**Background**
Shops that bend sheet on a press brake still lift heavy blanks by hand, and each large one ties up two people. A robot builder with its own machine shop wants to sell them a floor-mounted press-tending robot arm with a vacuum gripper. It will make 200 a year.

**Goals**
- Carry 50 kg, gripper included, at a reach of 2,205 mm from the swivel axis to the wrist centre.
- Take oiled steel blanks of up to 40 kg off a stack 250 mm high and lay them on a die 900 mm high, both centred up to 1,600 mm from the swivel axis.
- Go under the sheet while the press holds it, and follow it up by 30°.
- Swing a full blank through a quarter turn within 3 s. Swivel at least 140° each way.
- Lift with at least twice the blank's weight, and keep hold of it in a power cut.
- Return to a taught point within ±0.2 mm.

**Constraints**
- Mass of at most 820 kg with everything that is bolted to the floor, on at most 950 × 1,000 mm of floor.
- 400 V three-phase, 8.5 kW; air at 6 bar; a separate control cabinet. Protection IP40.
- Tool interface ISO 9409-1-100-6-M8, so that users can fit other tools.
- If a drive overruns, something solid must stop each of the axes that carry the arm's weight and swing.
- Joints are regreased on site without opening the arm.
- Works cost below €20,000 without the cabinet. Tooling must pay back over two years' output. Two fitters assemble each arm with one hoist.

# The design

**Above the die and under the sheet**

The gripper decides where the wrist goes. I expect cup lips about 515 mm from the wrist centre: 185 to the flange, 330 for the gripper. Over the die the wrist centre is then at 900 + 515 = 1,415 mm, over the stack at 765 mm, and under the sheet, cups up, at 385 mm. A four-axis palletising arm keeps its flange level and can't turn the gripper over or tilt it with the sheet, so I give the arm three wrist axes, six in all. I put the shoulder 395 mm above the floor, about level with the lowest wrist position.

The reach splits into 470 mm from swivel to shoulder, 575 mm of upper arm and 1,160 mm of forearm. With the arm level, and link masses that are still estimates, the shoulder holds 9.81 × (50 × 1.735 + 16 × 1.735 + 28 × 1.5 + 50 × 0.83 + 120 × 0.35) = 2,350 N m. A shoulder right over the swivel would need 470 mm more arm. Payload, wrist and front forearm alone would then add 94 × 9.81 × 0.47 = 430 N m, before any heavier castings. The forward shoulder keeps a 5.5 kW servo with a 201:1 reducer inside its rated 2,814 N m, with no balancer.

The upper arm stands on one side only, so the forearm swings past it in the swivel's middle plane.

**Six joints from three motor sizes**

The reducers are bought cycloidal units whose main bearings also carry the joint. Most planetary units would need separate joint bearings. Three servo sizes serve six axes, which helps cost and spares.

The swivel must leave its centre free for cables. Its 3.5 kW motor stands beside the axis and drives a hollow reducer through gears of 32 and 128 teeth. The gears come before the reducer on purpose. Their 0.2 mm of play on a 128 mm radius, divided by 34.86, moves the wrist by 0.1 mm; after the reducer it would be 3.4 mm. Rated torque is 11.1 × 139.4 × 0.8 = 1,238 N m.

The elbow has the same motor in line, at 155:1 from motor to forearm. It holds about 1,130 N m of its rated 1,376.

The three wrist axes use 1.2 kW servos. The roll motor lies inside the elbow and drives a 410 mm shaft with a jaw coupling at each end, so cables can run through the hollow roll joint. The bend motor lies across the forearm and drives by a toothed belt; in line with the bend axis, its 162 mm would stick out beside the wrist. At 12 N m peak the belt pulls 12 / 0.0255 = 470 N. With the gripper and a blank held out level, roll or bend sees about 256 N m, against 265 and 336 rated. That is thin for roll, so blanks are carried flat and tilt only while the press holds them.

**Holding 40 kg on an oily skin**

A bellows cup of 60 mm lifts on its mean bellows diameter of 42 mm: 0.08 × 1,385 = 111 N at 0.8 bar of vacuum. Six give 665 N, only 1.7 times the blank. Eight give 887 N, or 2.26 times. They sit on a grid of 160 × 140 mm, on cross bars under two slotted rails, so users can move them.

The lips, 55 mm inside, press with 1,520 N. On oil, with a friction tread of 0.35, the blank slips at 0.35 × (1,520 − 392) / 40 = 9.9 m/s². I plan 2.5 m/s². A quarter turn at full reach is 3.46 m and takes 2 × √(3.46 / 2.5) = 2.35 s, peaking at 2.9 m/s. Together with the 3.9 m/s² towards the axis the blank sees 4.7 m/s². In a power cut at that reach the swivel's brake alone would give about 6.7, or 7.8 in all. The inertia falls roughly with the square of the reach, so at 1,600 mm it would give 6.7 × 2,205 / 1,600 = 9.2, or 10.0 in all, and the blank would slip. The cabinet therefore has a buffered supply, with which the drives stop the arm at 2.5 m/s² before the brakes drop. With a blank the controller never swings the arm faster than a quarter turn at the same reach does, so the stop takes at most 2.9 / 2.5 = 1.2 s. With 0.2 s for the brakes to close, and all 8.5 kW drawn throughout, the buffer needs 8.5 × 1.4 = 12 kJ. The arm starts only when it is charged. Check valves in the two ejectors keep the vacuum. Without current the valves that feed the ejectors stay open and the blow-off valves shut, so that the ejectors go on sucking while there is air.

**Iron near the floor, aluminium beyond the elbow**

Base, turret and upper arm are hollow, with reducer seats, motor faces and cable ways. Welded, each would need jigging and stress relief 200 times a year. Die-casting tools of this size don't pay back over 400 arms. Sand casting needs only patterns and core boxes, and asks for draft, core openings and 3 mm of stock on machined faces. These three are ductile iron. Every kilogram at the wrist costs 17 N m at the shoulder, so both forearm halves and the wrist body are cast in A356.

The overrun stops settle the grade of iron. Swivel, shoulder and elbow end on 35 mm steel pins in sockets 44 mm deep, each in a polyurethane sleeve. The shoulder is worst: 7,840 N m of peak torque at 204 mm is 38.4 kN, which acts 24 mm above the socket and bends the pin to 222 MPa. On the lower stop the arm's weight adds up to 2,350 N m, which makes 50 kN and 288 MPa. A full-speed crash bends it at an estimated 120 kN, and it is replaced. Grey iron could crack at a socket's mouth; ductile iron gives.

Smaller pieces follow their shapes. The roll drum, tubes and tool flange are turned, flat covers and cable supports are laser-cut sheet, gripper bars are sawn. The floor plate is 25 mm steel, 830 × 880 mm. At 40 mm it would add 86 kg and break the mass limit. The shoulder's peak torque, plus about 6.8 kN of the arm's weight and inertia at 470 mm, tips the arm with some 11 kN m, which pulls 11 / (2 × 0.78) = 7 kN on each of two M20 anchors.

**Cables that twist and loop**

Power and signals enter at a panel on the base by plugs of different shapes, so they can't be swapped. The trunks are clamped inside the base, rise through a fixed tube in the swivel and are free for 1,000 mm, so they twist by 160° a metre at most. One 36 mm harness then loops past shoulder and elbow. The wrist's cables and air line run inside the forearm.

**Building it with one hoist**

The turret takes the swivel reducer, then the base from below, then the cable tube. Both go onto the floor plate together, over one round and one diamond pin. Shoulder drive, upper arm, elbow, roll drum, front forearm, wrist and gripper follow. Foot, turret and upper arm have threads for lifting eyes. A key fits across each of the first three joints, and across bend and turn, at zero; roll takes a pin.

**What the brief gets**

- 50 kg at 2,205 mm: met on static torque with the gripper pointing down, using estimated masses. With the gripper stretched out level as well, the elbow would need 1,130 + 256 = 1,386 N m, over its rated 1,376, so the controller must bar that pose at full load. The roll reducer's bearings carry about 620 of their 980 N m at rest, so with full load the elbow must stay under 3.5 rad/s².
- Stack and die at 1,600 mm: met; with cups down the arm reaches about 2,165 mm over the stack and 1,870 mm over the die.
- Following the sheet by 30°: the axes allow it; the path is to be tested.
- Quarter turn: met by calculation, in 2.35 s of the 3 allowed. The masses above, turret left out, have some 600 kg m² about the swivel and take 600 × 2.5 / 2.205 = 680 N m of its rated 1,238. Swivel: met, 160° each way.
- Lift: met, 2.26 times. Hold in a power cut: to be tested. With the buffered stop the blank sees 4.7 m/s² at most and slips only at 9.9, but the hold also depends on how tight the cups stay. Without the buffer the brake would shake the blank off at 1,600 mm.
- ±0.2 mm: to be tested.
- Mass: not shown yet. The estimate is 740 kg against 820; the castings and the missing covers must be weighed. Floor area: met, 830 × 880 mm.
- 400 V, air at 6 bar, separate cabinet: met. 8.5 kW: to be tested. The motors add up to 16.1 kW and must never all work fully at once, so the controller has to limit their sum.
- IP40: missed. The connector panel, elbow cover and belt cover have gaskets, and the wrist cover lies flat on a milled face, but the cable tube's mouth, the turret's windows and harness port and the forearm's oval are open, far wider than IP40's 1 mm. Windows, port and oval need covers with grommets round the cables, and the tube's mouth a closed hood, with the swivel's grease nipple led out of it. Their seats are still to be worked out: the near window lies in a slanting flank that the arm passes closely, and the oval is wider than its milled face.
- Tool interface: met in recess, screws and dowel; the flange's rim is 10 mm wider than the standard's. It must come down to 125 mm, with its zero slot moved inward, unless the buyer agrees to 135.
- Solid stops: met for swivel, shoulder and elbow only where the arm is free to reach its pins. Stretched out, it meets the floor first: with the shoulder at 112° the wrist centre would be at 395 − 1,735 × sin 22° = −255 mm. Two axes together could also bring it to the swivel motor. There only the controller keeps it off. This stays open: the buyer must say whether safety-rated position limits will do.
- Regreasing: met, but the last joint's old grease leaves behind the gripper, which must come off first.
- Two fitters with one hoist: to be tested.
- Cost and tooling payback: not costed. Bought parts, castings and patterns must be priced against €20,000 and 400 arms before release. Three motor sizes, sand castings and sawn or laser-cut small pieces serve it. Reducers ordered to my pilots and screw patterns work against it.

The model that follows doesn't have the covers and the closed hood yet; they must be on before the arm is sold as IP40. The test of the hold in a power cut holds up its release, as a falling blank can hurt someone.

design.py (build123d, millimetres) builds the pieces and their assembly, and ends with product, the parts list, where each made piece names the folder of its shop programs. Its other words: bodies: what moves as one, the first standing still; joins: how the copies of a body hold; joints: a tree, each at 0 in the pose drawn; stops: copies that meet at the end of a range; couples: gears, screws, belts and cables; springs: their two ends; cables: drawn only; order: each copy with the way it comes from, and how far; show: about six seconds of the product at work; stands: false if it is held, hung or bolted down; mounted: what a wall, door or bench holds; yearly: how many are made in a year; spec: the ratings, loads, sizes and flows of such a product; turn: leaves its place by turning; drives: what moves each axis; tools: tool points with their payload; unit: two parts of one bought reducer or screw. Part 1 of 5:

FILE: design.py
"""Six-axis press-tending arm, 50 kg at 2,205 mm, with a vacuum gripper for sheet.

Base and turret are drawn with z up from the floor. Every other link is drawn with X along the link, Z along its
hinge toward the near side, and its origin on the joint that carries it; the front forearm shares the elbow's origin.
"""
import math
from bisect import bisect
from collections import defaultdict
from dataclasses import dataclass
from functools import cache
from itertools import accumulate

from build123d import *


# ---------------------------------------------------------------- skeleton
SHOULDER_X, SHOULDER_Z = 470, 395
UPPER_ARM, FOREARM, WRIST = 575, 1160, 185
SWIVEL, RAISE = 13, 28  # the arm's angle to the floor plate, and the forearm's above level

# ---------------------------------------------------------------- shop sizes
STOCK = 3  # on the faces of castings that are machined
PRINT = 30  # cores stand so far out of their castings
DRAFT = 1.5  # the cast bosses and flanges lean by it
SLOPE = math.tan(math.radians(DRAFT))
PLAY, WIDE_PLAY = 0.04, 0.1  # taken off every spigot; the second where its seat is cut on the gantry
PRESS = 0.02
LEAD = 0.8  # lead-in chamfers
GASKET, GASKET_SET = 1, 0.8
CORD, CORD_GROOVE = 2, (2.65, 1.6)  # O-rings on the carriers and the cable tubes; their groove's width and depth
PITCH = {3: 0.5, 4: 0.7, 5: 0.8, 6: 1, 8: 1.25, 10: 1.5, 12: 1.75, 14: 2, 16: 2, 20: 2.5}
TAP_DRILL = {3: 2.5, 4: 3.3, 5: 4.2, 6: 5, 8: 6.8, 10: 8.5, 12: 10.2, 14: 12, 16: 14, 20: 17.5}
FINE = 1  # the pitch of the M16 thread on plungers and bulkhead fittings
CLEARANCE = {3: 3.4, 4: 4.5, 5: 5.5, 6: 6.6, 8: 9, 10: 11, 12: 13.5, 16: 17.5, 20: 22}
COUNTERBORE = {4: 8, 5: 10, 6: 11, 8: 14.5, 10: 17.5, 12: 20, 16: 26}
CAP_HEAD = {3: (5.5, 2.5), 4: (7, 3), 5: (8.5, 4), 6: (10, 5), 8: (13, 6), 10: (16, 8), 12: (18, 10), 16: (24, 14), 20: (30, 17)}  # ISO 4762: across, key
BUTTON_HEAD = {4: (7.6, 2.2, 2.5), 5: (9.5, 2.75, 3), 6: (10.5, 3.3, 4)}  # ISO 7380: across, high, key
KEYS = {19: (6, 2.8), 24: (8, 3.3), 35: (10, 3.3), 44: (6, 2.3)}  # width, depth in the hub: DIN 6885, but for the low key on the thin 44 sleeve
POINT = 118  # drills for blind holes
HARD_WASHER = (15, 8.4, 1.6)  # ISO 7092, under each M8 head that bears on a cast link of aluminium
DOWEL, DOWEL_SLIP = (8, 20), 8.02  # a dowel stands half in each piece; the hole that slides over it
PIN_GRIP = 0.02  # a diamond pin's shank is ground to p6, so much over its reamed hole
UP = (Align.CENTER, Align.CENTER, Align.MIN)
DOWN = (Align.CENTER, Align.CENTER, Align.MAX)


def polar(r, angle, centre=(0, 0)):
    return centre[0] + r * math.cos(math.radians(angle)), centre[1] + r * math.sin(math.radians(angle))


def ring(d, count, start=0.0):
    return [polar(d / 2, start + 360 * k / count) for k in range(count)]


def grid(x, y):
    return [(-x, -y), (x, -y), (x, y), (-x, y)]


def thirds(d, step, count):
    """Three groups of holes on a circle, one between each two cranks of a reducer."""
    return [polar(d / 2, 120 * g + step * (k - (count - 1) / 2)) for g in range(3) for k in range(count)]


def facing(normal, x=0.0, y=0.0, z=0.0):
    """The plane through a point that looks along an axis."""
    way = {"+X": (1, 0, 0), "-X": (-1, 0, 0), "+Y": (0, 1, 0), "-Y": (0, -1, 0), "+Z": (0, 0, 1), "-Z": (0, 0, -1)}[normal]
    return Plane(origin=(x, y, z), x_dir=(0, 1, 0) if "X" in normal else (1, 0, 0), z_dir=way)


def radial(r, angle, z, centre=(0, 0)):
    """The plane that looks outward from a point of a round face about Z."""
    return Plane(origin=(*polar(r, angle, centre), z), x_dir=(0, 0, 1), z_dir=polar(1, angle))


# ---------------------------------------------------------------- machined features
@dataclass(frozen=True)
class Holes:
    """Like holes at points of a plane that looks out of the metal."""
    on: Plane
    at: list
    d: float
    depth: float
    blind: bool = False
    m: int = 0  # the screw that it takes
    thread: float = 0  # tapped so deep
    sunk: float = 0  # counterbored so deep
    reamed: bool = False
    fine: float = 0  # the pitch, if it isn't the coarse one
    washer: bool = False  # the counterbore takes one

    @property
    def counterbore(self):
        return HARD_WASHER[0] + 1 if self.washer else COUNTERBORE[self.m]

    def places(self, lift=0.0):
        """Where a screw's head or a pin stands."""
        return [self.on.location * Pos(x, y, lift - self.sunk) for x, y in self.at]

    def seen_from(self, plane):
        """The same pattern on another plane."""
        return [tuple(plane.to_local_coords(self.on.from_local_coords(p)))[:2] for p in self.at]


def tapped(on, at, m, reach):
    """Blind, for a screw that goes in by reach."""
    thread = math.ceil(reach + 1.5 * PITCH[m])
    return Holes(on, at, TAP_DRILL[m], math.ceil(thread + 2 * PITCH[m]), True, m, thread)


def tapped_through(on, at, m, depth, thread=0):
    return Holes(on, at, TAP_DRILL[m], depth, False, m, thread or depth)


def tapped_fine(on, at, m, depth):
    return Holes(on, at, m - FINE, depth, False, m, depth, fine=FINE)


def clear(on, at, m, depth, sunk=0, washer=False):
    return Holes(on, at, CLEARANCE[m], depth, m=m, sunk=sunk, washer=washer)


def reamed(on, at, d, depth, blind=False):
    return Holes(on, at, d, depth, blind, reamed=True)


def passage(on, m, depth):
    """A grease way that ends in another, tapped at its mouth for a plug."""
    return Holes(on, [(0, 0)], TAP_DRILL[m], depth, True, m, 1.5 * m)


@dataclass(frozen=True)
class Seat:
    """A round recess in a plane, open upward for over. With no depth it is a spot face."""
    on: Plane
    d: float
    depth: float = 0
    over: float = 0
    lead: float = 0


@dataclass(frozen=True)
class Pocket:
    """The same with straight sides and round corners."""
    on: Plane
    size: tuple
    r: float
    depth: float = 0
    over: float = 0


def outline(points, plane=Plane.XZ):
    """A closed polygon; on XZ it is the half section of a turned piece."""
    with BuildSketch(plane) as sketch:
        with BuildLine():
            Polyline(*points, close=True)
        make_face()
    return sketch.sketch


def turned(points):
    with BuildPart() as part:
        revolve(outline(points), Axis.Z)
    return part.part


def annulus(d, bore, z0, z1):
    return turned([(bore / 2, z0), (d / 2, z0), (d / 2, z1), (bore / 2, z1)])


def tool_for(feature):
    """The metal that one feature takes away, about the origin."""
    if isinstance(feature, Pocket):
        with BuildPart() as room:
            with BuildSketch(Plane.XY.offset(-feature.depth)):
                RectangleRounded(*feature.size, feature.r)
            extrude(amount=feature.depth + feature.over)
        return room.part
    r = feature.d / 2
    if isinstance(feature, Seat):
        mouth = r + feature.lead
        side = [(mouth, feature.over), (mouth, 0), (r, -feature.lead)] if feature.lead else [(r, feature.over)]
        return turned([(0, feature.over), *dict.fromkeys(side), (r, -feature.depth), (0, -feature.depth)])
    side = [(r, 0), (r, -feature.depth)]
    if feature.thread:
        side = [(feature.m / 2, 0), (feature.m / 2, -feature.thread)] + [(r, -feature.thread), (r, -feature.depth)] * (feature.depth > feature.thread)
    if feature.sunk:
        side = [(feature.counterbore / 2, 0), (feature.counterbore / 2, -feature.sunk), (r, -feature.sunk), (r, -feature.depth)]
    tip = feature.blind * r / math.tan(math.radians(POINT / 2))
    return turned([(0, 0), *side, (0, -feature.depth - tip)])


def machine(*features):
    """Cuts the features from the part that is being built."""
    tools = []
    for feature in features:
        tool = tool_for(feature)
        tools += [feature.on.location * Pos(*at) * tool for at in (feature.at if isinstance(feature, Holes) else [(0, 0)])]
    add(tools, mode=Mode.SUBTRACT)


def pad(on, size, r, depth, draft=0.0):
    """A boss that reaches depth behind its face."""
    grow = depth * math.tan(math.radians(draft))
    with BuildPart() as boss:
        for offset, more in ((0, 0), (-depth, grow)):
            with BuildSketch(on.offset(offset)):
                if size[0] == size[1] == 2 * r:
                    Circle(r + more)
                else:
                    RectangleRounded(size[0] + 2 * more, size[1] + 2 * more, r + more)
        loft(ruled=True)
    return boss.part


def post(on, d, depth, draft=0.0):
    return pad(on, (d, d), d / 2, depth, draft)


def parted(on, size, r, above, below):
    """A boss across the parting plane, drafted away from it both ways."""
    with BuildPart() as boss:
        for height in (-below, 0, above):
            less = abs(height) * SLOPE
            with BuildSketch(on.offset(height)):
                RectangleRounded(size[0] - 2 * less, size[1] - 2 * less, r - less)
        loft(ruled=True)
    return boss.part


def drum(d, low, high):
    """A round boss along Z that is drafted away from z = 0."""
    return turned([(0, low), (d / 2 + low * SLOPE, low), (d / 2, 0), (d / 2 - high * SLOPE, high), (0, high)])


# ---------------------------------------------------------------- hard stops and zero slots
# The three main axes end on steel pins in deep sockets, each in a polyurethane sleeve. A drive's peak torque loads a pin to 220 MPa at most. A crash at
# full speed and reach (1.5 kJ on the swivel) crushes the sleeve and bends the pin at 120 kN, which dog, ribs and sockets bear; the pin is then replaced.
STOP_PIN, STOP_SOCKET, STOP_BOSS, STOP_SLEEVE = (35, 80), 44, 64, (50, 34)
STOP_R = STOP_SLEEVE[0] / 2
ZERO_KEY = 6  # a bridge key of this width enters the slots on both sides of a joint only at the axis's zero


def stop_socket(on):
    return Seat(on, STOP_PIN[0], STOP_SOCKET, lead=LEAD)


def stop_tap(socket):
    return tapped(socket.on.offset(-socket.depth), [(0, 0)], 8, 14)


def zero_slot(on, at, depth, length=16):
    """It lies on one of the plane's axes, and points at the origin."""
    return Pocket(on.shift_origin(on.from_local_coords(at)), (length, ZERO_KEY) if at[0] else (ZERO_KEY, length), 2.5, depth)


# ---------------------------------------------------------------- sculpted bodies
def section(x, y0, y1, z0, z1, n):
    """The outline across X at x, widest at z = 0. n: 2 an ellipse, 6 nearly square. Both halves lean in by the draft."""
    y, half, edges = (y0 + y1) / 2, (y1 - y0) / 2, []
    for high in (z1, z0):
        lean = 2 * SLOPE * abs(high) * min(n - 2, 1)
        turns = [k * math.pi / 400 for k in range(401)]
        rise = [abs(math.sin(t)) ** (2 / n) if 0 < k < 400 else 0 for k, t in enumerate(turns)]
        fine = [Vector(x, y + (half - lean * r) * math.copysign(abs(math.cos(t)) ** (2 / n), math.cos(t)), high * r) for t, r in zip(turns, rise)]
        run = [0, *accumulate((b - a).length for a, b in zip(fine, fine[1:]))]
        spots = [(bisect(run, s := run[-1] * k / 12) - 1, s) for k in range(1, 12)]
        points = [fine[0], *(fine[i] + (fine[i + 1] - fine[i]) * ((s - run[i]) / (run[i + 1] - run[i])) for i, s in spots), fine[-1]]
        ways = [Vector(0, -SLOPE * abs(high), way * high).normalized() * (run[-1] / 12) for way in (1, -1)]
        edges.append(Edge.make_spline(points, ways, parameters=list(range(13)), scale=False))
    return Wire(edges)


def even(rows, count=16):
    """Rows at even steps, on curves that pass through the given ones and never overshoot them."""
    steps = [math.hypot(b[0] - a[0], max(abs(v - u) for u, v in zip(a[1:5], b[1:5]))) for a, b in zip(rows, rows[1:])]
    rates = [[(v - u) / h for u, v in zip(a, b)] for a, b, h in zip(rows, rows[1:], steps)]
    slopes = [rates[0], *([2 * p * q / (p + q) if p * q > 0 else 0 for p, q in zip(a, b)] for a, b in zip(rates, rates[1:])), rates[-1]]
    out = []
    for i in range(count):
        s, k = i * sum(steps) / (count - 1), 0
        while k < len(steps) - 1 and s > steps[k]:
            s, k = s - steps[k], k + 1
        t, h = s / steps[k], steps[k]
        out.append([(1 + 2 * t) * (1 - t) ** 2 * a + t * (1 - t) ** 2 * h * p + t * t * (3 - 2 * t) * b + t * t * (t - 1) * h * q
                    for a, b, p, q in zip(rows[k], rows[k + 1], slopes[k], slopes[k + 1])])
    return out


def body(rows, at=Plane.XY):
    """A smooth solid along X through rows (x, y0, y1, z0, z1, n)."""
    return Solid.make_loft([at * section(*row) for row in even(rows)])


# ---------------------------------------------------------------- bought drives
@dataclass(frozen=True)
class Servo:
    """z = 0 is the flange's face; the shaft points to -z, the plugs stand on -y and point to +x."""
    label: str
    frame: int
    length: int
    cap: tuple  # the encoder's cover: across, long
    flange: int
    pilot: float
    circle: int
    m: int
    shaft: tuple  # across, long
    plug: int
    pack: tuple  # the iron: across the stator, across the rotor, long; at the rated torque its air gap bears 16 kPa at most
    torque: float  # N m, rated; three times that at peak
    grams: int

    @property
    def holes(self):
        return ring(self.circle, 4, 45)


SERVO_180 = Servo("AC servo motor 180 frame, 400 V 5.5 kW 3000 rpm, with 24 V brake and absolute encoder", 180, 225, (110, 40), 18, 114.3, 200, 12, (35, 79), 30, (144, 86, 124), 17.5, 26000)
SERVO_130 = Servo("AC servo motor 130 frame, 400 V 3.5 kW 3000 rpm, with 24 V brake and absolute encoder", 130, 205, (88, 38), 14, 110, 145, 8, (24, 58), 26, (104, 62, 116), 11.1, 13000)
SERVO_80 = Servo("AC servo motor 80 frame, 400 V 1.2 kW 3000 rpm, with 24 V brake and absolute encoder", 80, 138, (62, 24), 10, 70, 90, 6, (19, 35), 14, (72, 46, 78), 4, 4400)
SERVO_RPM, SERVO_PILOT, EFFICIENCY = 3000, 4, 0.8


@dataclass(frozen=True)
class Reducer:
    """A two-stage cycloidal reducer. z = 0 is the face that the case is bolted by; the carrier looks to +z."""
    label: str
    d: int
    flange: int
    spigot: int
    back: int  # the spigot's length
    nose: int  # the case's front end
    carrier: int
    out: int  # the carrier's face
    bore: int
    face_ring: int  # the bore of the O-ring in that face, which keeps the grease from the screws
    case_holes: list
    m: int
    bolts: list  # in the carrier: thread, reach, points
    ratio: float
    rated: int  # N m
    grams: int

    @property
    def cord(self):
        return 3 if self.spigot > 150 else 2


# Ratios, ratings and masses are those of the named classes. Lengths, pilots, screw patterns and input gears are ordered to these sizes
# The roll reducer's bearings carry 620 N m of their 980 at rest; with the full load the controller keeps the elbow under 3.5 rad/s2.
J3_SCREWS = [p for p in thirds(158, 14.5, 7) if abs(abs(p[0]) - abs(p[1])) > 15]  # none under the corners of the motor
J1 = Reducer("hollow cycloidal reducer, RV-200C class", 347, 35, 280, 26, 55, 245, 75, 76, 150, ring(316, 8, 37), 16, [(16, 25, thirds(190, 26, 3))], 34.86, 1960, 55600)
J2 = Reducer("cycloidal reducer, RV-320E class", 325, 28, 280, 56, 48, 256, 68, 54, 136, ring(304, 16), 12, [(12, 21, thirds(230, 13, 6)), (16, 25, thirds(180, 21, 2))], 201, 3136, 44300)
J3 = Reducer("cycloidal reducer, RV-160N class", 238, 25, 198, 45, 42, 184, 60, 44, 70, ring(218, 16), 10, [(10, 16, J3_SCREWS)], 156, 1600, 22100)
J4 = Reducer("hollow cycloidal reducer, RV-27C class", 176, 40, 140, 14, 44, 120, 58, 43, 50, ring(160, 12, 15), 8, [(8, 13, ring(92, 8, 22.5))], 36.57, 265, 8500)
J5 = Reducer("cycloidal reducer, RV-42N class", 159, 18, 134, 30, 22, 112, 32, 30, 44, ring(147, 12, 15), 6, [(8, 14, thirds(78, 28, 3))], 105, 412, 6300)
J6 = Reducer("cycloidal reducer with motor flange, RV-25N class", 133, 16, 110, 32, 20, 94, 23, 34, 46, ring(123, 12, 15), 5, [(6, 11, ring(80, 12, 15))], 108, 245, 3800)
J6_FLANGE_GRAMS = 1300  # the motor flange that is sold on its case


@dataclass(frozen=True)
class Gear:
    module: float
    teeth: int
    width: int

    @property
    def r(self):
        return self.module * self.teeth / 2

    @property
    def tip(self):
        return self.r + self.module


BACKLASH = 0.1
J1_PINION, J1_WHEEL = Gear(2, 32, 24), Gear(2, 128, 22)
J4_PINION, J4_WHEEL = Gear(1.5, 18, 16), Gear(1.5, 42, 14)
J1_STAGE, J4_STAGE = J1_WHEEL.teeth / J1_PINION.teeth, J4_WHEEL.teeth / J4_PINION.teeth

# ---------------------------------------------------------------- floor plate and base
PLATE, PLATE_T, PLATE_CORNER, PLATE_CHAMFER = (830, 880), 25, 38, 1
ANCHOR_X, ANCHOR_Y = 365, 390
FOOT, FOOT_CORNER, FOOT_TOP, FOOT_BOLT = 580, 22, 52, 250
BASE_TOP, BASE_CEILING, BASE_NECK, BASE_WALL = 183, 145, 150, 18
DOME = [(268, FOOT_TOP), (247, 108), (205, 148), (BASE_NECK, 168)]
J1_FACE = 250
J1_OUT = J1_FACE - J1.out
PANEL, PANEL_T, PANEL_Y, PANEL_Z, PANEL_WALL = (310, 84), 3, 284, 101, 16
PANEL_TOP = PANEL_Z + PANEL[1] / 2 + 3
BUFFER_AT, BUFFER_Z, BUFFER_BOSS = polar(225, 40), 147, 84  # the swivel's stop pin; the dog meets it at 168 degrees either way
BUFFER_DEPTH = STOP_SOCKET + 28  # its boss reaches so far down into the vault
DRAIN_X, DRAIN_Y, DRAIN_Z, DRAIN_WELL = 24, 191, 163, 62  # the swivel's grease leaves under the reducer
J1_TUBE, J1_TUBE_FLANGE, J1_TUBE_PILOT, J1_TUBE_TOP = (70, 60), (108, 8), 72, 374
JUNCTION, JUNCTION_AT = (44, 96, 34), (322, 238)
FOOT_SEAT = (44, 2)  # each foot screw's washer and each lifting eye lies on a spot face, cut below the cast skin: across, deep
FOOT_BESIDE = FOOT_BOLT - 55  # the lifting threads and the dowels lie beside the foot screws
POWER_AT, SOCKET_AT, AIR_AT = (-66, 0), (36, 0), (80, 0)  # on the connector panel
TRUNKS = {"Power": (22, POWER_AT[0]), "Signal": (18, SOCKET_AT[0])}  # across, and where each runs in from its socket
TRUNK_CLAMP, TRUNK_PITCH, TRUNK_CLAMP_Y = (50, 30, 36), 33, 195  # DIN 3015-1; one grips each trunk under the vault, so that no twist reaches the contacts

PLATE_FACE = facing("+Z", z=PLATE_T)
FOOT_FACE = facing("+Z", z=FOOT_TOP)
CEILING = facing("-Z", z=BASE_CEILING)
PANEL_FACE = facing("+Y", y=PANEL_Y, z=PANEL_Z)
J1_FRAME = facing("-Z", z=J1_FACE)
DOWELS = [(side * FOOT_BESIDE, FOOT_BOLT) for side in (-1, 1)]  # a round dowel places the foot, and a diamond pin keeps it from turning
FOOT_PIN, FOOT_PIN_SHANK, FOOT_PIN_SLIP = (12, 40), 18, 12.02  # across, long; so much is pressed into the plate; the foot's holes
FOOT_DIAMOND = (11.95, 2, 9)  # the pin's head: over its two lands, their width, and over its ridges; the holes' distance may stray by 0.2 either way
FOOT_COLLAR = (16, 2.5)  # the diamond pin is pressed in up to its collar, which the foot then covers

ANCHOR_HOLES = clear(PLATE_FACE, grid(ANCHOR_X, ANCHOR_Y), 20, PLATE_T)
# Lifting: four M20 eyebolts go into the plate. Off its plate, and in assembly, the robot hangs on four M16 swivel eyes in the foot, with 24 of thread.
# It travels with the shoulder at -40 and the elbow at -110, where its centre of mass lies 70 from the swivel's axis.
PLATE_EYES = tapped_through(PLATE_FACE, [(0, -ANCHOR_Y), (ANCHOR_X, 0), (0, ANCHOR_Y), (-ANCHOR_X, 0)], 20, PLATE_T)
PLATE_TAPS = tapped_through(PLATE_FACE, grid(FOOT_BOLT, FOOT_BOLT), 20, PLATE_T)
PLATE_DOWELS = reamed(PLATE_FACE, DOWELS, FOOT_PIN[0], PLATE_T)
COLLAR_SEAT = Seat(facing("+Z", *DOWELS[1], PLATE_T), FOOT_COLLAR[0] + 2, FOOT_COLLAR[1] + 0.5)
JUNCTION_TAPS = tapped_through(PLATE_FACE, [(JUNCTION_AT[0], JUNCTION_AT[1] + side * (JUNCTION[1] / 2 + 7)) for side in (-1, 1)], 6, PLATE_T)

BASE_SOLE = Pocket(facing("-Z", z=PLATE_T), (FOOT + 10, FOOT + 10), 5, over=STOCK)
BASE_ROOF = Seat(CEILING, 224, over=STOCK)
BASE_TUBE_BORE = Seat(CEILING, J1_TUBE_PILOT, J1_OUT - BASE_CEILING, lead=LEAD)
BASE_CARRIER_HOLES = clear(CEILING, J1.bolts[0][2], 16, J1_OUT - BASE_CEILING)
BASE_TUBE_TAPS = tapped(CEILING, ring(92, 4, 45), 6, 12)
BASE_EARTH_TAP = tapped(CEILING, [(48, -82)], 6, 10.5)  # on the bare, milled face
BASE_PILOT = Seat(facing("+Z", z=BASE_TOP), J1.carrier, BASE_TOP - J1_OUT, lead=LEAD)
FOOT_HOLES = clear(FOOT_FACE.offset(-FOOT_SEAT[1]), PLATE_TAPS.at, 20, FOOT_TOP - FOOT_SEAT[1] - PLATE_T, washer=True)
FOOT_EYES = tapped_through(FOOT_HOLES.on, grid(FOOT_BOLT, FOOT_BESIDE), 16, FOOT_HOLES.depth)
FOOT_SEATS, FOOT_EYE_SEATS = ([Seat(facing("+Z", x, y, FOOT_TOP), *FOOT_SEAT, STOCK) for x, y in holes.at] for holes in (FOOT_HOLES, FOOT_EYES))
TRUNK_PADS = [Pocket(facing("-Z", x, TRUNK_CLAMP_Y, PANEL_Z + TRUNK_CLAMP[2] / 2), (TRUNK_CLAMP[0] + 14, TRUNK_CLAMP[1] + 14), 10, over=STOCK) for _, x in TRUNKS.values()]
TRUNK_TAPS = [tapped(face.on, [(-TRUNK_PITCH / 2, 0), (TRUNK_PITCH / 2, 0)], 6, 9) for face in TRUNK_PADS]
FOOT_DOWELS = reamed(FOOT_FACE, DOWELS, FOOT_PIN_SLIP, FOOT_TOP - PLATE_T)
BUFFER_FACE = Seat(facing("+Z", *BUFFER_AT, BUFFER_Z), BUFFER_BOSS + 6, over=16)
BUFFER_SOCKET = stop_socket(BUFFER_FACE.on)
BUFFER_TAP = stop_tap(BUFFER_SOCKET)
BASE_SUMP = Seat(facing("+Z", z=J1_OUT), J1.face_ring - 6, 2)
BASE_WELL = Holes(BASE_SUMP.on, [(DRAIN_X, DRAIN_WELL)], 8, J1_OUT - DRAIN_Z, True)
BASE_DRAIN = passage(facing("+Y", DRAIN_X, DRAIN_Y, DRAIN_Z), 14, DRAIN_Y - DRAIN_WELL)
BASE_ZERO = zero_slot(facing("+Z", z=162), (0, 190), 12, 26)
PANEL_FLAT = Pocket(PANEL_FACE, (PANEL[0] + 30, PANEL[1] + 12), 10, over=2 * STOCK)
PANEL_WINDOW = Pocket(PANEL_FACE, (PANEL[0] - 36, PANEL[1] - 32), 12, PANEL_WALL + 6)
PANEL_TAPS = tapped(PANEL_FACE, [(k * (PANEL[0] / 2 - 8), side * (PANEL[1] / 2 - 8)) for k in (-1, 0, 1) for side in (-1, 1)], 5, 8)


def floor_plate_blank():
    with BuildSketch() as blank:
        Rectangle(*PLATE)
        chamfer(blank.vertices(), PLATE_CORNER)
    return blank.sketch


def make_floor_plate():
    with BuildPart() as plate:
        extrude(floor_plate_blank(), PLATE_T)
        chamfer(plate.edges().filter_by(Axis.Z, reverse=True), PLATE_CHAMFER)
        machine(ANCHOR_HOLES, PLATE_EYES, PLATE_TAPS, PLATE_DOWELS, COLLAR_SEAT, JUNCTION_TAPS)
    return plate.part


def base_skin():
    sole = PLATE_T - STOCK
    with BuildPart() as base:
        with BuildSketch(Plane.XY.offset(sole)) as foot:
            Rectangle(FOOT + 2, FOOT + 2)
            chamfer(foot.vertices(), FOOT_CORNER)
        extrude(amount=FOOT_TOP - sole, taper=DRAFT)
        fillet(base.edges().group_by(Axis.Z)[-1], 3)
        with BuildSketch(Plane.XZ):
            with BuildLine():
                Spline(*DOME)
                Polyline(DOME[-1], (BASE_NECK - 2, BASE_TOP), (0, BASE_TOP), (0, FOOT_TOP), DOME[0])
            make_face()
        revolve(axis=Axis.Z)
        fillet(base.edges().filter_by(GeomType.CIRCLE).filter_by(lambda e: abs(e.radius - DOME[0][0]) < 0.1), 6)
        add(pad(facing("+Z", 0, PANEL_Y - 58, PANEL_TOP), (PANEL[0] + 14, 120), 8, PANEL_TOP - FOOT_TOP + 4, DRAFT))
        add(post(BUFFER_FACE.on.offset(STOCK), BUFFER_BOSS, BUFFER_Z + STOCK - FOOT_TOP + 4, 3))
        add(pad(facing("+Z", DRAIN_X, DRAIN_Y - 25, DRAIN_Z + 11), (26, 48), 3, 26, DRAFT))
    return base.part


def base_core():
    """The vault, with the room behind the connector panel."""
    sole, mouth = PLATE_T - STOCK, DOME[0][0] - BASE_WALL + 3
    with BuildPart() as core:
        with BuildSketch(Plane.XZ):
            with BuildLine():
                vault = Spline(*[(r - BASE_WALL, z - drop) for (r, z), drop in zip(DOME[:3], (4, 12, 14))], (BASE_NECK - 20, BASE_CEILING - STOCK))
                Polyline(vault @ 1, (0, BASE_CEILING - STOCK), (0, sole - PRINT), (mouth - 4, sole - PRINT), (mouth, sole), vault @ 0)
            make_face()
        revolve(axis=Axis.Z)
        add(pad(facing("+Z", 0, PANEL_Y - PANEL_WALL - 56, PANEL_TOP - 16), (PANEL[0] - 32, 108), 10, PANEL_TOP - 16 - sole, DRAFT))
        add(post(BUFFER_FACE.on, BUFFER_BOSS - 8, BUFFER_DEPTH), mode=Mode.SUBTRACT)
        add([pad(face.on.offset(STOCK), (TRUNK_CLAMP[0] + 2, TRUNK_CLAMP[1] + 2), 5, 24, 3) for face in TRUNK_PADS], mode=Mode.SUBTRACT)
    return core.part


def make_base():
    with BuildPart() as base:
        add(base_skin())
        add(base_core(), mode=Mode.SUBTRACT)
        machine(BASE_SOLE, BASE_ROOF, BASE_TUBE_BORE, BASE_CARRIER_HOLES, BASE_TUBE_TAPS, BASE_EARTH_TAP, *TRUNK_PADS, *TRUNK_TAPS)
        machine(BASE_PILOT, *FOOT_SEATS, *FOOT_EYE_SEATS, FOOT_HOLES, FOOT_EYES, FOOT_DOWELS, BUFFER_FACE, BASE_WELL, BASE_ZERO)
        machine(BUFFER_SOCKET, BASE_SUMP, BASE_DRAIN)
        machine(BUFFER_TAP)
        machine(PANEL_FLAT, PANEL_WINDOW, PANEL_TAPS)
    return base.part


# ---------------------------------------------------------------- turret
SKIRT, SKIRT_Z, SKIRT_TOP = 384, 178, 285
NECK, NECK_Z, NECK_BLEND, DECK = 320, 314, 24, 368
BOSS, BOSS_NEAR, BOSS_FAR, TURRET_WALL = 352, -75, 150, 14
CREST = [(-335, 535), (-250, 511), (-170, 481), (-90, 443), (-20, 408), (45, 382), (110, 375), (NECK / 2 + 10, 374)]
KEEL, TAPER_X = 3, -270  # the underside's fall, and where the near flank starts to widen
WINDOW, WINDOW_AT, WINDOW_TILT = (106, 58), (-217, 420), -11
PORT, PORT_AT = 70, (-231, 264)
TROUGH, TROUGH_X = (226, 104), -62  # its rear end lets the cutter down to the seal's seat
GEAR_Z, GEAR_ROOF = 326, 353
J1_MOTOR_ANGLE, J1_MOTOR_Z = 79, 410  # far enough out for the elbow to pass when the arm leans back
J1_MOTOR_AT = polar(J1_PINION.r + J1_WHEEL.r, J1_MOTOR_ANGLE)
J1_SEAL = (J1_TUBE[0], 90, 10)
J2_FACE, J2_MOTOR_Y, J2_POCKET = -50, 50, 304
ZERO_PLATE, ZERO_AT = (56, 26, 3), (-12, -163, 354)  # it is stamped with the six encoders' counts at zero
STOP_BLOCK, STOP_AT, STOP_WEDGE = (42, 26, 20), (-215, -112, 361), 44  # a bumper that keeps the arm's flank off the turret while no stop pin is in
# At 120 kN on its nose the dog, of tempered bar, has 580 of its 650 MPa, its lower screw 125 of 152 kN, and a cheek 175 MPa.
DOG, DOG_AT, DOG_SCREWS = (40, 140, 50), (-174, -119, 222), [(0, 50), (0, -16)]
DOG_CHEEK, DOG_PAD_Z = (30, 24), (190, 308)  # it lies in a slot between two cheeks: thick, high; they begin just above the pin, and run on over the port's crown
CHEEK_GAP = (24, 36)  # beside the port the outer cheek is milled away, so that no thin web stands by the harness
TURRET_EYE_Y, EYE_SEAT = 32, (40, 3)  # an M16 eyebolt on the shoulder's boss lifts the turret and turns it over; its spot face
SHOULDER_STOPS, SHOULDER_PIN = (-50.5, 112), (BOSS / 2 + STOP_R + 3, 30)  # where the pin meets its ribs; its radius and angle on the arm
STOP_RIB, STOP_RIB_HIGH = [(160, STOP_R - 1), (214, STOP_R - 1), (214, 40), (148, 84)], 68  # along the pin's radius, and ahead of it
BATTERY_BOX, BATTERY_WALL = (124, 96, 42), 2.5
HOOD_FOOT, HOOD_SHIFT = (-62, -29, DECK + 4), -36  # the middle of its screws, and its leg from there

J2_FRAME = Plane(origin=(-SHOULDER_X, J2_FACE, SHOULDER_Z), x_dir=(0, 0, 1), z_dir=(0, -1, 0))
J1_MOTOR = Plane(origin=(*J1_MOTOR_AT, J1_MOTOR_Z), x_dir=(-1, 0, 0), z_dir=(0, 0, 1))
J2_MOTOR = Plane(origin=(-SHOULDER_X, J2_MOTOR_Y, SHOULDER_Z), x_dir=(0, 0, -1), z_dir=(0, 1, 0))
DECK_FACE = facing("+Z", z=DECK)

J1_CASE_FACE = Seat(J1_FRAME, J1.d + 4, over=STOCK)
J1_CASE_BORE = Seat(J1_FRAME, J1.spigot, J1.back + 2, lead=LEAD)
J1_CASE_TAPS = tapped(J1_FRAME, J1.case_holes, J1.m, 25)
SKIRT_FACE = Seat(facing("-Z", z=SKIRT_Z), SKIRT + 6, over=2 * STOCK)
J1_MOTOR_FACE = Pocket(J1_MOTOR, (152, 152), 12, over=18)
J1_MOTOR_PILOT = Seat(J1_MOTOR, SERVO_130.pilot, SERVO_PILOT + 1, lead=LEAD)
J1_MOTOR_TAPS = tapped(J1_MOTOR, SERVO_130.holes, SERVO_130.m, 16)
J1_SEAL_SEAT = Seat(DECK_FACE, J1_SEAL[1], J1_SEAL[2], lead=LEAD)
J1_TUBE_HOLE = Seat(DECK_FACE, J1_TUBE[0] + 6, DECK - GEAR_ROOF)
HOOD_TAPS = tapped(facing("+Z", *HOOD_FOOT), [(-7, 0), (7, 0)], 6, 10)
J2_RECESS = Seat(J2_FRAME, J2.d + 7, over=J2_FACE - BOSS_NEAR)
J2_CASE_BORE = Seat(J2_FRAME, J2.spigot, J2.back + 2, lead=LEAD)
J2_CASE_TAPS = tapped(J2_FRAME, J2.case_holes, J2.m, 22)
ZERO_TAPS = tapped(facing("-Y", *ZERO_AT), [(-16, 0), (16, 0)], 6, 9)
STOP_TAPS = tapped(facing("-Y", *STOP_AT), [(-11, 0), (11, 0)], 6, 10)
DOG_TAPS = tapped(facing("-Y", *DOG_AT), DOG_SCREWS, 16, 20)
DOG_SLOT = Pocket(DOG_TAPS.on, (DOG[0] + 2 * WIDE_PLAY, DOG[1] + 60), 10, over=DOG_CHEEK[1] + 1)
CHEEK_NOTCH = Pocket(facing("-Y", PORT_AT[0] + PORT / 2, DOG_AT[1], PORT_AT[1]), CHEEK_GAP, 6, over=DOG_SLOT.over)
PAD_FACES = [Pocket(taps.on, (size[0] + 14, size[1] + 14), 10, over=STOCK) for taps, size in ((ZERO_TAPS, ZERO_PLATE), (STOP_TAPS, STOP_BLOCK))]
J2_MOTOR_FACE = Pocket(J2_MOTOR, (186, 186), 20, over=STOCK)
J2_MOTOR_PILOT = Seat(J2_MOTOR, SERVO_180.pilot, J2_MOTOR_Y - J2_FACE - J2.back, lead=LEAD)
J2_MOTOR_TAPS = tapped(J2_MOTOR, SERVO_180.holes, SERVO_180.m, 22)
BATTERY_FACE = facing("+Y", PORT_AT[0], BOSS_FAR + 8, PORT_AT[1] + 12)
BATTERY_FLAT = Pocket(BATTERY_FACE, (BATTERY_BOX[0] + 12, BATTERY_BOX[1] + 12), 10, over=STOCK)
BATTERY_TAPS = tapped(BATTERY_FACE, grid(BATTERY_BOX[0] / 2 - 7, BATTERY_BOX[1] / 2 - 7), 4, 8)
J1_GREASE = tapped_through(DECK_FACE, [(-62, 38)], 8, DECK - GEAR_ROOF)
J1_OUTLET = tapped_through(facing("+Z", z=DECK + 8), [(102, 42)], 8, DECK + 8 - GEAR_ROOF)  # the vent, shut while the old grease is driven to the drain
J2_GREASE = tapped_through(J2_MOTOR.offset(STOCK), ring(220, 4), 8, J2_MOTOR_Y + STOCK - J2_FACE - J2.back - 8, 12)  # the lowest is the inlet; the others clamp the casting
TURRET_EYE_SEAT = Seat(facing("+Z", -SHOULDER_X, TURRET_EYE_Y, SHOULDER_Z + BOSS / 2), *EYE_SEAT, 1)
TURRET_EYE = tapped(TURRET_EYE_SEAT.on.offset(-TURRET_EYE_SEAT.depth), [(0, 0)], 16, 27)
SKIRT_ZERO = zero_slot(SKIRT_FACE.on, (0, -185), 6, 26)
BOSS_ZERO = zero_slot(facing("-Y", -SHOULDER_X, BOSS_NEAR, SHOULDER_Z), (-178, 0), 14)


def turret_side(y, inset):
    """The shoulder bracket seen from the side."""
    centre, r = (-SHOULDER_X, SHOULDER_Z), BOSS / 2 - inset
    with BuildSketch(facing("-Y", y=y)) as side:
        with BuildLine():
            nose = ThreePointArc(polar(r, 76, centre), polar(r, 180, centre), polar(r, 270 - KEEL, centre))
            crest = Spline(nose @ 0, *[(x, z - inset) for x, z in CREST], tangents=[polar(1, -14), (1, 0)])
            Polyline(crest @ 1, polar((CREST[-1][0] - (nose @ 1).X) / math.cos(math.radians(KEEL)), -KEEL, tuple(nose @ 1)), nose @ 1)
        make_face()
    return side.sketch


def turret_plan(inset):
    """The same seen from above, as a tall prism."""
    r, front = NECK / 2 - inset, -SHOULDER_X - BOSS
    with BuildPart() as plan:
        with BuildSketch() as shape:
            near, far = (TAPER_X, BOSS_NEAR + inset), (-110, BOSS_FAR - inset)
            touch = [polar(r, math.degrees(math.atan2(y, x) + way * math.acos(r / math.hypot(x, y)))) for (x, y), way in ((near, 1), (far, -1))]
            with BuildLine():
                ThreePointArc(touch[0], (r, 0), touch[1])
                Polyline(touch[1], far, (front, far[1]), (front, near[1]), near, touch[0])
            make_face()
            fillet(shape.vertices().filter_by(lambda v: v.X in (near[0], far[0])), 150)
        extrude(amount=SHOULDER_Z + BOSS)
    return plan.part


def turret_bracket(inset):
    reach = NECK / 2 + 5
    with BuildPart() as bracket:
        loft([turret_side(y, inset + abs(y) * SLOPE) for y in (-reach, 0, reach)], ruled=True)
        add(turret_plan(inset), mode=Mode.INTERSECT)
    return bracket.part


def screw_boss(x, y):
    """A swelling on the skirt's shoulder that grows toward the parting plane."""
    with BuildPart() as boss:
        for at, wide, high in ((abs(y) + 25, 7, 20), (abs(y) + 20, 16, 28), (abs(y) + 10, 22, 32), (abs(y), 24, 33), (abs(y) - 60, 25.5, 34.5)):
            with BuildSketch(facing("+Y", x, math.copysign(at, y), SKIRT_TOP)):
                Ellipse(wide, high)
        loft(ruled=True)
    return boss.part


def stop_rib(stop):
    """The rib on the shoulder's boss that the arm's pin meets at this angle."""
    with BuildPart() as rib:
        with BuildSketch(J2_FRAME.offset(J2_FACE)):
            with PolarLocations(0, 1, SHOULDER_PIN[1] + stop):
                Polygon(*(STOP_RIB if stop > 0 else [(u, -v) for u, v in reversed(STOP_RIB)]), align=None)
        extrude(amount=STOP_RIB_HIGH, taper=DRAFT)
    return rib.part


def bumper_pad():
    """The bumper's pad, with a wedge that runs out down the flank."""
    wide, high = STOP_BLOCK[0] + 4, STOP_BLOCK[1] + 4
    with BuildPart() as wedge:
        for offset, grow, drop in ((STOCK, 0, 0), (-27, 3, STOP_WEDGE)):
            with BuildSketch(STOP_TAPS.on.offset(offset)):
                with Locations((0, -drop / 2)):
                    RectangleRounded(wide + grow, high + grow + drop, 5)
        loft(ruled=True)
    return wedge.part


@cache
def turret_skin():
    foot, lean = SKIRT_Z - 2, 3.6  # the skirt's rim leans in from the parting plane y = 0
    with BuildPart() as turret:
        add(turret_bracket(0))
        flanks = turret.faces().filter_by(lambda face: abs(face.normal_at().Z) < 1e-6 and face.geom_type in (GeomType.PLANE, GeomType.CYLINDER))
        rims = [edge for face in flanks for edge in face.edges()]
        fillet([edge for edge in rims if rims.count(edge) == 1], 6)
        with BuildSketch(Plane.XZ) as skirt:
            Polygon((0, foot - lean), (SKIRT / 2, foot - lean), (SKIRT / 2, SKIRT_TOP), (NECK / 2 + 0.5, NECK_Z), (NECK / 2 - 2, NECK_Z + NECK_BLEND), (0, NECK_Z + NECK_BLEND), align=None)
            fillet(skirt.vertices().filter_by(lambda v: abs(v.Y - NECK_Z) < 0.1), NECK_BLEND)
            fillet(skirt.vertices().filter_by(lambda v: abs(v.Y - SKIRT_TOP) < 0.1), 12)
        revolve(axis=Axis.Z)
        with BuildSketch(Plane.YZ):
            Polygon((0, foot - lean), (SKIRT / 2 + 2, foot), (SKIRT / 2 + 2, 0), (-SKIRT / 2 - 2, 0), (-SKIRT / 2 - 2, foot), align=None)
        extrude(amount=SKIRT, both=True, mode=Mode.SUBTRACT)
        for x, y in J1_CASE_TAPS.seen_from(Plane.XY):  # bosses over the reducer's screws
            if x > -120 and not 0 < y < 60:
                add(screw_boss(x, y))
        motor_y = J1_MOTOR_AT[1]
        add(pad(facing("+Y", J1_MOTOR_AT[0], motor_y + 70, J1_MOTOR_Z - 56), (138, 112 + 2 * STOCK), 12, 138, DRAFT))
        add(pad(ZERO_TAPS.on.offset(STOCK), (ZERO_PLATE[0] + 4, ZERO_PLATE[1] + 4), 8, 30, 3))
        add([bumper_pad(), *[stop_rib(stop) for stop in SHOULDER_STOPS]])
        cheeks, (low, high) = DOG_AT[1] - DOG_CHEEK[1], DOG_PAD_Z
        add(pad(facing("-Y", DOG_AT[0], cheeks, (low + high) / 2), (DOG[0] + 2 * DOG_CHEEK[0], high - low), 8, -cheeks, DRAFT))
        add(pad(BATTERY_FACE.offset(STOCK), (BATTERY_BOX[0] + 4, BATTERY_BOX[1] + 4), 8, 16, 5))
    return turret.part


@cache
def turret_cores():
    """The swivel's chamber, the hollow of the bracket, and the two sides of the shoulder boss."""
    case_z, spigot_z = J1_FACE - STOCK, J1_FACE + J1.back + 6
    wheel = J1_WHEEL.tip + 6
    with BuildPart() as swivel:
        revolve(outline([(0, SKIRT_Z - 50), (J1.d / 2 + 4, SKIRT_Z - 50), (J1.d / 2 + 4, case_z), (J1.spigot / 2 - STOCK, case_z), (J1.spigot / 2 - STOCK, spigot_z),
                         (wheel, spigot_z + 16), (wheel, GEAR_ROOF), (0, GEAR_ROOF)]), Axis.Z)
        add(post(J1_MOTOR.offset(50), 2 * J1_PINION.tip + 14, J1_MOTOR_Z + 50 - GEAR_Z + 16))
    with BuildPart() as hollow:
        add(turret_bracket(TURRET_WALL))
        add(post(facing("-Y", -SHOULDER_X, -NECK, SHOULDER_Z), BOSS - 8, 2 * NECK), mode=Mode.SUBTRACT)
        revolve(outline([(0, 0), (SKIRT / 2, 0), (SKIRT / 2, SKIRT_TOP + 4), (wheel + TURRET_WALL, DECK - 30), (wheel + TURRET_WALL, DECK), (0, DECK)]), Axis.Z, mode=Mode.SUBTRACT)
        with Locations((-205, 0, SHOULDER_Z)):
            Box(270, 2 * NECK, 2 * BOSS, mode=Mode.INTERSECT)
        with BuildSketch(DECK_FACE):
            with Locations((TROUGH_X, 0)):
                RectangleRounded(*TROUGH, TROUGH[1] / 2 - 12)
        extrude(amount=150)
        add(Pos(-23) * pad(HOOD_TAPS.on, (74, 24), 6, 6), mode=Mode.SUBTRACT)
        with BuildSketch(facing("-Y", y=BOSS_FAR + 45)):
            with Locations(WINDOW_AT):
                SlotOverall(*WINDOW, rotation=WINDOW_TILT)
            with Locations(PORT_AT):
                Circle(PORT / 2)
        extrude(amount=2 * BOSS_FAR + 45)
    near = [(0, 60), (J2.d / 2, 60), (J2.d / 2, STOCK), (J2.spigot / 2 - STOCK, STOCK), (J2.spigot / 2 - STOCK, -J2.back - 2), (J2.spigot / 2 - 20, -J2.back - 8)]
    pocket_z = J2_FACE - J2_MOTOR_Y - STOCK
    far = [(SERVO_180.pilot / 2 - STOCK, -J2.back - 8), (SERVO_180.pilot / 2 - STOCK, pocket_z), (J2_POCKET / 2 - 22, pocket_z), (J2_POCKET / 2, pocket_z - 22),
           (J2_POCKET / 2 + 3, J2_FACE - BOSS_FAR - 40), (0, J2_FACE - BOSS_FAR - 40)]
    return [swivel.part, hollow.part, J2_FRAME.location * turned(near + far)]


def make_turret():
    with BuildPart() as turret:
        add(turret_skin())
        add(turret_cores(), mode=Mode.SUBTRACT)
        machine(SKIRT_FACE, J1_CASE_FACE, J1_CASE_BORE, J1_CASE_TAPS, SKIRT_ZERO)
        machine(J1_MOTOR_FACE, J1_MOTOR_PILOT, J1_MOTOR_TAPS, J1_SEAL_SEAT, J1_TUBE_HOLE, HOOD_TAPS, J1_GREASE, J1_OUTLET, TURRET_EYE_SEAT, TURRET_EYE)
        machine(J2_RECESS, J2_CASE_BORE, J2_CASE_TAPS, *PAD_FACES, ZERO_TAPS, STOP_TAPS, DOG_SLOT, DOG_TAPS, BOSS_ZERO)
        machine(CHEEK_NOTCH)
        machine(J2_MOTOR_FACE, J2_MOTOR_PILOT, J2_MOTOR_TAPS, J2_GREASE, BATTERY_FLAT, BATTERY_TAPS)
    return turret.part


# ---------------------------------------------------------------- upper arm
HUBS, ARM_WALL = (328, 238), 12
ARM_PARTING, ARM_CREASE = 150, 192
ARM_WAIST = {"inner": 1250, "full": 1900, "outer": 600}  # radius of the flanks
J2_OUT, J3_FACE = J2.out - J2_FACE, 85
J3_OUT, ARM_PILOT = J3_FACE + J3.out, 8
ARM_OUTER = [(-170, 186), (0, 216), (140, 254), (225, 262), (330, 245), (470, 213), (UPPER_ARM + 130, 201)]
ARM_INNER = [(-170, J2_OUT - ARM_PILOT), (175, J2_OUT - ARM_PILOT), (400, J3_OUT - ARM_PILOT), (UPPER_ARM + 130, J3_OUT - ARM_PILOT)]
DISH_FLOORS, DISHES = (152, 180), ((258, 302), (196, 220))  # height; across the floor and the rim
LUG = [(148, 120), (176, 151), (188, 151), (216, 112)]
CLAMP, CLAMP_PITCH, HARNESS = (62, 30, 48), 46, 36
CLAMP_PLATE, CLAMP_PAD_AT = (92, 66, 4), (203, 0, 264)
ELBOW_CLAMP_AT = (UPPER_ARM - 4, -152, 168)
CORE_HOLES, CORE_HOLE = (232, 340), 60
SHOULDER_RELIEF = (120, ARM_PILOT + 5)  # the carrier bears outside it: across, deep
SHOULDER_PIN_Z = 80
ELBOW_LUG, ELBOW_LUG_AT, ELBOW_LUG_DRAFT = (62, 50), (152, 0, 126), 8  # on the forearm's near flank
ELBOW_STOPS, ELBOW_PIN_R = (-180, 89), 156  # where that lug meets the two pins, before the forearm meets the swivel's motor or the turret
ELBOW_RIM_Z, ELBOW_OUTLET_ANGLE = 160, 60  # in the elbow hub's rim; the grease way passes between two groups of screws

ELBOW_BOSS = [(0, 0), (STOP_BOSS / 2 - 0.5, 0), (STOP_BOSS / 2, -13), (STOP_BOSS / 2 - 1, -48), (9, -69), (0, -69)]  # round the rear pin's socket, under the harness
ELBOW_LEAD = math.degrees(math.asin((ELBOW_LUG[1] / 2 + 3 + STOP_R) / ELBOW_PIN_R))  # a pin stands so far ahead of the forearm

SHOULDER_DISH = facing("+Z", z=DISH_FLOORS[0])
ELBOW_DISH = Seat(facing("+Z", UPPER_ARM, 0, DISH_FLOORS[1]), DISHES[1][0] - 2, over=STOCK)
J3_MOTOR = ELBOW_DISH.on.rotated((0, 0, -90))
SHOULDER_HOLES = [clear(SHOULDER_DISH, at, m, DISH_FLOORS[0] - J2_OUT, sunk=m + 3) for m, _, at in J2.bolts]
SHOULDER_JACK = tapped_through(SHOULDER_DISH, [(-112, 0)], 8, DISH_FLOORS[0] - J2_OUT)  # a screw here lifts the arm off its pilot
SHOULDER_OUTLET = tapped_through(SHOULDER_DISH, [(0, 0)], 8, DISH_FLOORS[0] - J2_OUT + ARM_PILOT - SHOULDER_RELIEF[1], 12)  # the grease leaves here, past the gears
ELBOW_HOLES = clear(ELBOW_DISH.on, J3_SCREWS, 10, DISH_FLOORS[1] - J3_OUT, sunk=11)
J3_MOTOR_PILOT = Seat(J3_MOTOR, SERVO_130.pilot, SERVO_PILOT + 1, lead=LEAD)
J3_INPUT_HOLE = Seat(J3_MOTOR, 56, DISH_FLOORS[1] - J3_OUT)
ELBOW_OUTLET = passage(radial(HUBS[1] / 2, ELBOW_OUTLET_ANGLE, ELBOW_RIM_Z, (UPPER_ARM, 0)), 10, (HUBS[1] - J3_INPUT_HOLE.d) / 2 + 1)
ARM_EYE = tapped(radial(HUBS[1] / 2, 0, ELBOW_RIM_Z, (UPPER_ARM, 0)), [(0, 0)], 12, 20)  # the arm hangs upright on an eyebolt while it is fitted
J3_MOTOR_TAPS = tapped(J3_MOTOR, SERVO_130.holes, SERVO_130.m, 16)
CLAMP_PAD = Pocket(facing("+Z", *CLAMP_PAD_AT), (CLAMP_PLATE[0] + 12, CLAMP_PLATE[1] + 12), 10, over=STOCK)
CLAMP_PAD_TAPS = tapped(CLAMP_PAD.on, [(34, -22), (34, 22)], 6, 8)
CLAMP_TAPS = tapped(CLAMP_PAD.on, [(-14, -CLAMP_PITCH / 2), (-14, CLAMP_PITCH / 2)], 6, 9)
ELBOW_CLAMP_TAPS = tapped_through(facing("+Z", *ELBOW_CLAMP_AT), [(0, -CLAMP_PITCH / 2), (0, CLAMP_PITCH / 2)], 6, ELBOW_CLAMP_AT[2] - ARM_PARTING + 8, 18)
CLAMP_BOSS_END = Pocket(facing("+Z", ELBOW_CLAMP_AT[0], ELBOW_CLAMP_AT[1] - CLAMP[0] / 2 - 12, ARM_PARTING - 9), (CLAMP[1] + 28, 24), 10, over=32)
LUG_HOLE = Holes(facing("+Z", 182, 142, ARM_PARTING + 14), [(0, 0)], 6, 34)  # the casting is screwed down by it for milling
SHOULDER_PILOT = Seat(facing("-Z", z=J2_OUT - ARM_PILOT), J2.carrier, ARM_PILOT, lead=LEAD)
ELBOW_PILOT = Seat(facing("-Z", UPPER_ARM, 0, J3_OUT - ARM_PILOT), J3.carrier, ARM_PILOT, lead=LEAD)
PLUG_FACES = [Seat(facing("-Z", x, 0, z), CORE_HOLE + 12, over=12) for x, z in zip(CORE_HOLES, (122, 135))]
PLUG_SEATS = [Seat(face.on, CORE_HOLE, 16) for face in PLUG_FACES]
ARM_SOCKETS = [stop_socket(facing("-Z", *polar(*SHOULDER_PIN), SHOULDER_PIN_Z))]
ARM_SOCKETS += [stop_socket(facing("-Z", *polar(ELBOW_PIN_R, 90 - RAISE + stop + math.copysign(ELBOW_LEAD, stop), (UPPER_ARM, 0)), J3_OUT - ARM_PILOT)) for stop in ELBOW_STOPS]
ARM_STOP_TAPS = [stop_tap(socket) for socket in ARM_SOCKETS]
ARM_ZEROS = [zero_slot(SHOULDER_PILOT.on, (0, -166), 12), zero_slot(ELBOW_PILOT.on, (122, 0), 12)]


def arm_outline(z, inset, waist):
    """Two hubs joined by hollow flanks."""
    big, small = HUBS[0] / 2 - inset, HUBS[1] / 2 - inset
    x = ((waist + big) ** 2 - (waist + small) ** 2 + UPPER_ARM ** 2) / (2 * UPPER_ARM)
    y = math.sqrt((waist + big) ** 2 - x ** 2)
    low = polar(big, math.degrees(math.atan2(y, x)))
    high = polar(small, math.degrees(math.atan2(y, x - UPPER_ARM)), (UPPER_ARM, 0))
    with BuildSketch(Plane.XY.offset(z)) as sketch:
        with BuildLine():
            ThreePointArc((low[0], -low[1]), (-big, 0), low)
            ThreePointArc(low, (x, y - waist), high)
            ThreePointArc(high, (UPPER_ARM + small, 0), (high[0], -high[1]))
            ThreePointArc((high[0], -high[1]), (x, waist - y), (low[0], -low[1]))
        make_face()
    return sketch.sketch


def arm_body(wall):
    with BuildPart() as arm:
        levels = [(100, 2, "inner"), (ARM_PARTING, 0, "full"), (ARM_CREASE, 1.2, "full"), (270, 5, "outer")]
        loft([arm_outline(z, less + wall, ARM_WAIST[waist]) for z, less, waist in levels], ruled=True)
        with BuildSketch(Plane.XZ):
            with BuildLine():
                outer = Spline(*[(x, z - wall) for x, z in ARM_OUTER])
                Polyline(outer @ 0, *[(x, z + wall) for x, z in ARM_INNER], outer @ 1)
            make_face()
        extrude(amount=HUBS[0], both=True, mode=Mode.INTERSECT)
    return arm.part


@cache
def upper_arm_skin():
    with BuildPart() as arm:
        add(arm_body(0))
        for x, floor, (low, high), deep in zip((0, UPPER_ARM), (DISH_FLOORS[0], DISH_FLOORS[1] + STOCK), DISHES, (47, 18)):
            with BuildSketch(Plane.XZ.shift_origin((x, 0, floor))):
                with BuildLine():
                    bowl = ThreePointArc((low / 2, 0), (low / 2 + (high - low) * 0.37, deep * 0.45), (high / 2, deep))
                    Polyline(bowl @ 1, (high / 2 + 3, 120), (0, 120), (0, 0), bowl @ 0)
                make_face()
            revolve(axis=Axis((x, 0, 0), (0, 0, 1)), mode=Mode.SUBTRACT)
        for pilot in (SHOULDER_PILOT, ELBOW_PILOT):
            add(post(pilot.on.offset(1), pilot.d - 2 * STOCK, pilot.depth - STOCK + 1, -10), mode=Mode.SUBTRACT)
        add(post(SHOULDER_PILOT.on, SHOULDER_RELIEF[0], SHOULDER_RELIEF[1], -10), mode=Mode.SUBTRACT)
        add(pad(CLAMP_PAD.on.offset(STOCK), CLAMP_PLATE[:2], 6, 16, 10))
        add(parted(facing("+Z", ELBOW_CLAMP_AT[0], ELBOW_CLAMP_AT[1] + 9, ARM_PARTING), (CLAMP[1] + 4, CLAMP[0] + 20), 6, ELBOW_CLAMP_AT[2] - ARM_PARTING, 8))
        with BuildSketch(Plane.XY.offset(ARM_PARTING)) as lug:
            Polygon(*reversed(LUG), align=None)
        extrude(lug.sketch, amount=14, taper=5)
        extrude(lug.sketch, amount=-20, taper=5)
        add(post(ARM_SOCKETS[0].on, STOP_BOSS, ARM_PARTING - SHOULDER_PIN_Z, DRAFT))
        add(ARM_SOCKETS[1].on.location * turned(ELBOW_BOSS))
    return arm.part


@cache
def upper_arm_core():
    with BuildPart() as core:
        add(arm_body(ARM_WALL + 2))
        for x, (_, rim) in zip((0, UPPER_ARM), DISHES):
            add(post(facing("+Z", x, 0, 300), rim + 2 * ARM_WALL + 16, 300), mode=Mode.SUBTRACT)
        add(pad(CLAMP_PAD.on, CLAMP_PLATE[:2], 6, 24), mode=Mode.SUBTRACT)
        for socket in ARM_SOCKETS:
            add(post(socket.on, STOP_BOSS + 8, STOP_SOCKET + 32), mode=Mode.SUBTRACT)
        for x in CORE_HOLES:
            add(post(facing("+Z", x, 0, ARM_PARTING + 20), CORE_HOLE - 2 * STOCK, 100))
    return core.part


def make_upper_arm():
    with BuildPart() as arm:
        add(upper_arm_skin())
        add(upper_arm_core(), mode=Mode.SUBTRACT)
        machine(SHOULDER_PILOT, ELBOW_PILOT, *PLUG_FACES, *PLUG_SEATS, *ARM_SOCKETS, *ARM_STOP_TAPS, *ARM_ZEROS)
        machine(*SHOULDER_HOLES, SHOULDER_JACK, SHOULDER_OUTLET, CLAMP_PAD, CLAMP_PAD_TAPS, CLAMP_TAPS, ELBOW_OUTLET, ARM_EYE)
        machine(ELBOW_DISH, ELBOW_HOLES, J3_MOTOR_PILOT, J3_INPUT_HOLE, J3_MOTOR_TAPS, ELBOW_CLAMP_TAPS, CLAMP_BOSS_END, LUG_HOLE)
    return arm.part


# ---------------------------------------------------------------- rear forearm
BARREL, BARREL_FAR, BARREL_NEAR, BARREL_FLOOR, BARREL_BLEND = 256, -102, 131, 24, 12
REAR_FLANGE, REAR_FLANGE_X, DRUM_X, J4_X = 184, 560, 578, 640
REAR_ROWS = [(20, -120, 120, -94, 100, 3.4), (80, -115, 113, -92, 96, 3.2), (140, -106, 100, -88, 91, 3), (230, -94, 87, -82, 84, 2.7),
             (320, -84, 79, -77, 78, 2.4), (420, -78, 76, -75, 75, 2.1), (500, -75, 75, -75, 75, 2), (REAR_FLANGE_X + 6, -75, 75, -75, 75, 2)]
REAR_WALL, REAR_NECK, ELBOW_ROOM = 9, 151, 218
FACET = [(100, 88), (330, 76), (400, 76), (400, 140), (100, 140)]  # the flat on the near flank
J4_OFFSET = J4_PINION.r + J4_WHEEL.r  # to the far side
J4_MOTOR_X, BRACKET_T, BRACKET_FOOT, BRACKET_H, BRACKET_W, BRACKET_Z = 62, 12, 60, 110, 128, 16
DRUM_SPIGOT = (132, 21)
COUPLING_ROOM = (131, 96)  # bored with the pilot, it clears the front coupling by 3 wherever the core lies: across, deep
ELBOW_INLET_ANGLE, ELBOW_INLET_Z = 120, 35  # under the barrel; its way ends in the gap behind the reducer
GROUP_PITCH, REAR_GROUPS, SIDE_CUTTER = 17, (0, 90, 180, 270), 63  # a flange's screws stand in threes between four gussets
REAR_GUSSETS = (69, 58, 56)  # half across their flanks, where their crests begin, and their length
FLANK_SCREWS = [(332, -25), (303, -10)]  # they stop two holes for a user's hose clip
ELBOW_COVER, ELBOW_COVER_T = 248, 4

J3_FRAME = facing("+Z", z=J3_FACE)
J4_FRAME = facing("+X", J4_X)
J4_MOTOR = Plane(origin=(J4_MOTOR_X, 0, -J4_OFFSET), x_dir=(0, 0, -1), z_dir=(-1, 0, 0))
J3_RECESS = Seat(J3_FRAME, J3.d + 3, over=BARREL_NEAR - J3_FACE)
J3_CASE_BORE = Seat(J3_FRAME, J3.spigot, J3.back + 2, lead=LEAD)
J3_CASE_TAPS = tapped(J3_FRAME, J3.case_holes, J3.m, 20)
ELBOW_FACE = Seat(facing("-Z", z=BARREL_FAR), BARREL + 4, over=STOCK)
ELBOW_COVER_TAPS = tapped(ELBOW_FACE.on, ring(235, 8, 22.5), 5, 8)
BRACKET_SEAT = Pocket(facing("-Z", J4_MOTOR_X + BRACKET_T - BRACKET_FOOT / 2, 0, BRACKET_Z), (BRACKET_FOOT + 12, BRACKET_W + 12), 12, over=STOCK)
BRACKET_TAPS = tapped(BRACKET_SEAT.on, [(x, y) for x in (-20, 6) for y in (-54, 54)], 6, 8)
BARREL_CLAMPING = tapped_through(facing("-Z", z=BARREL_FLOOR), [(-48, -56), (-48, 56)], 8, J3_FACE - J3.back - 4 - BARREL_FLOOR)  # they hold the casting for milling, and are plugged
ELBOW_INLET = passage(radial(BARREL / 2 + 0.5, ELBOW_INLET_ANGLE, ELBOW_INLET_Z), 8, 48)
DRUM_FACE = Seat(facing("+X", DRUM_X), REAR_FLANGE + 6, over=2 * STOCK)
DRUM_PILOT = Seat(DRUM_FACE.on, DRUM_SPIGOT[0], DRUM_SPIGOT[1] + 1, lead=LEAD)
COUPLING_BORE = Seat(DRUM_FACE.on, *COUPLING_ROOM)
DRUM_DOWEL = reamed(DRUM_FACE.on, [polar(80, 45)], DOWEL_SLIP, DOWEL[1] / 2 + 1, True)
BARREL_ZERO = zero_slot(facing("+Z", z=BARREL_NEAR), (0, -123), 6)
FLANK_FACES = [Seat(facing("+Z", x, y, z), 12, over=6) for (x, y), z in zip(FLANK_SCREWS, (73, 75))]
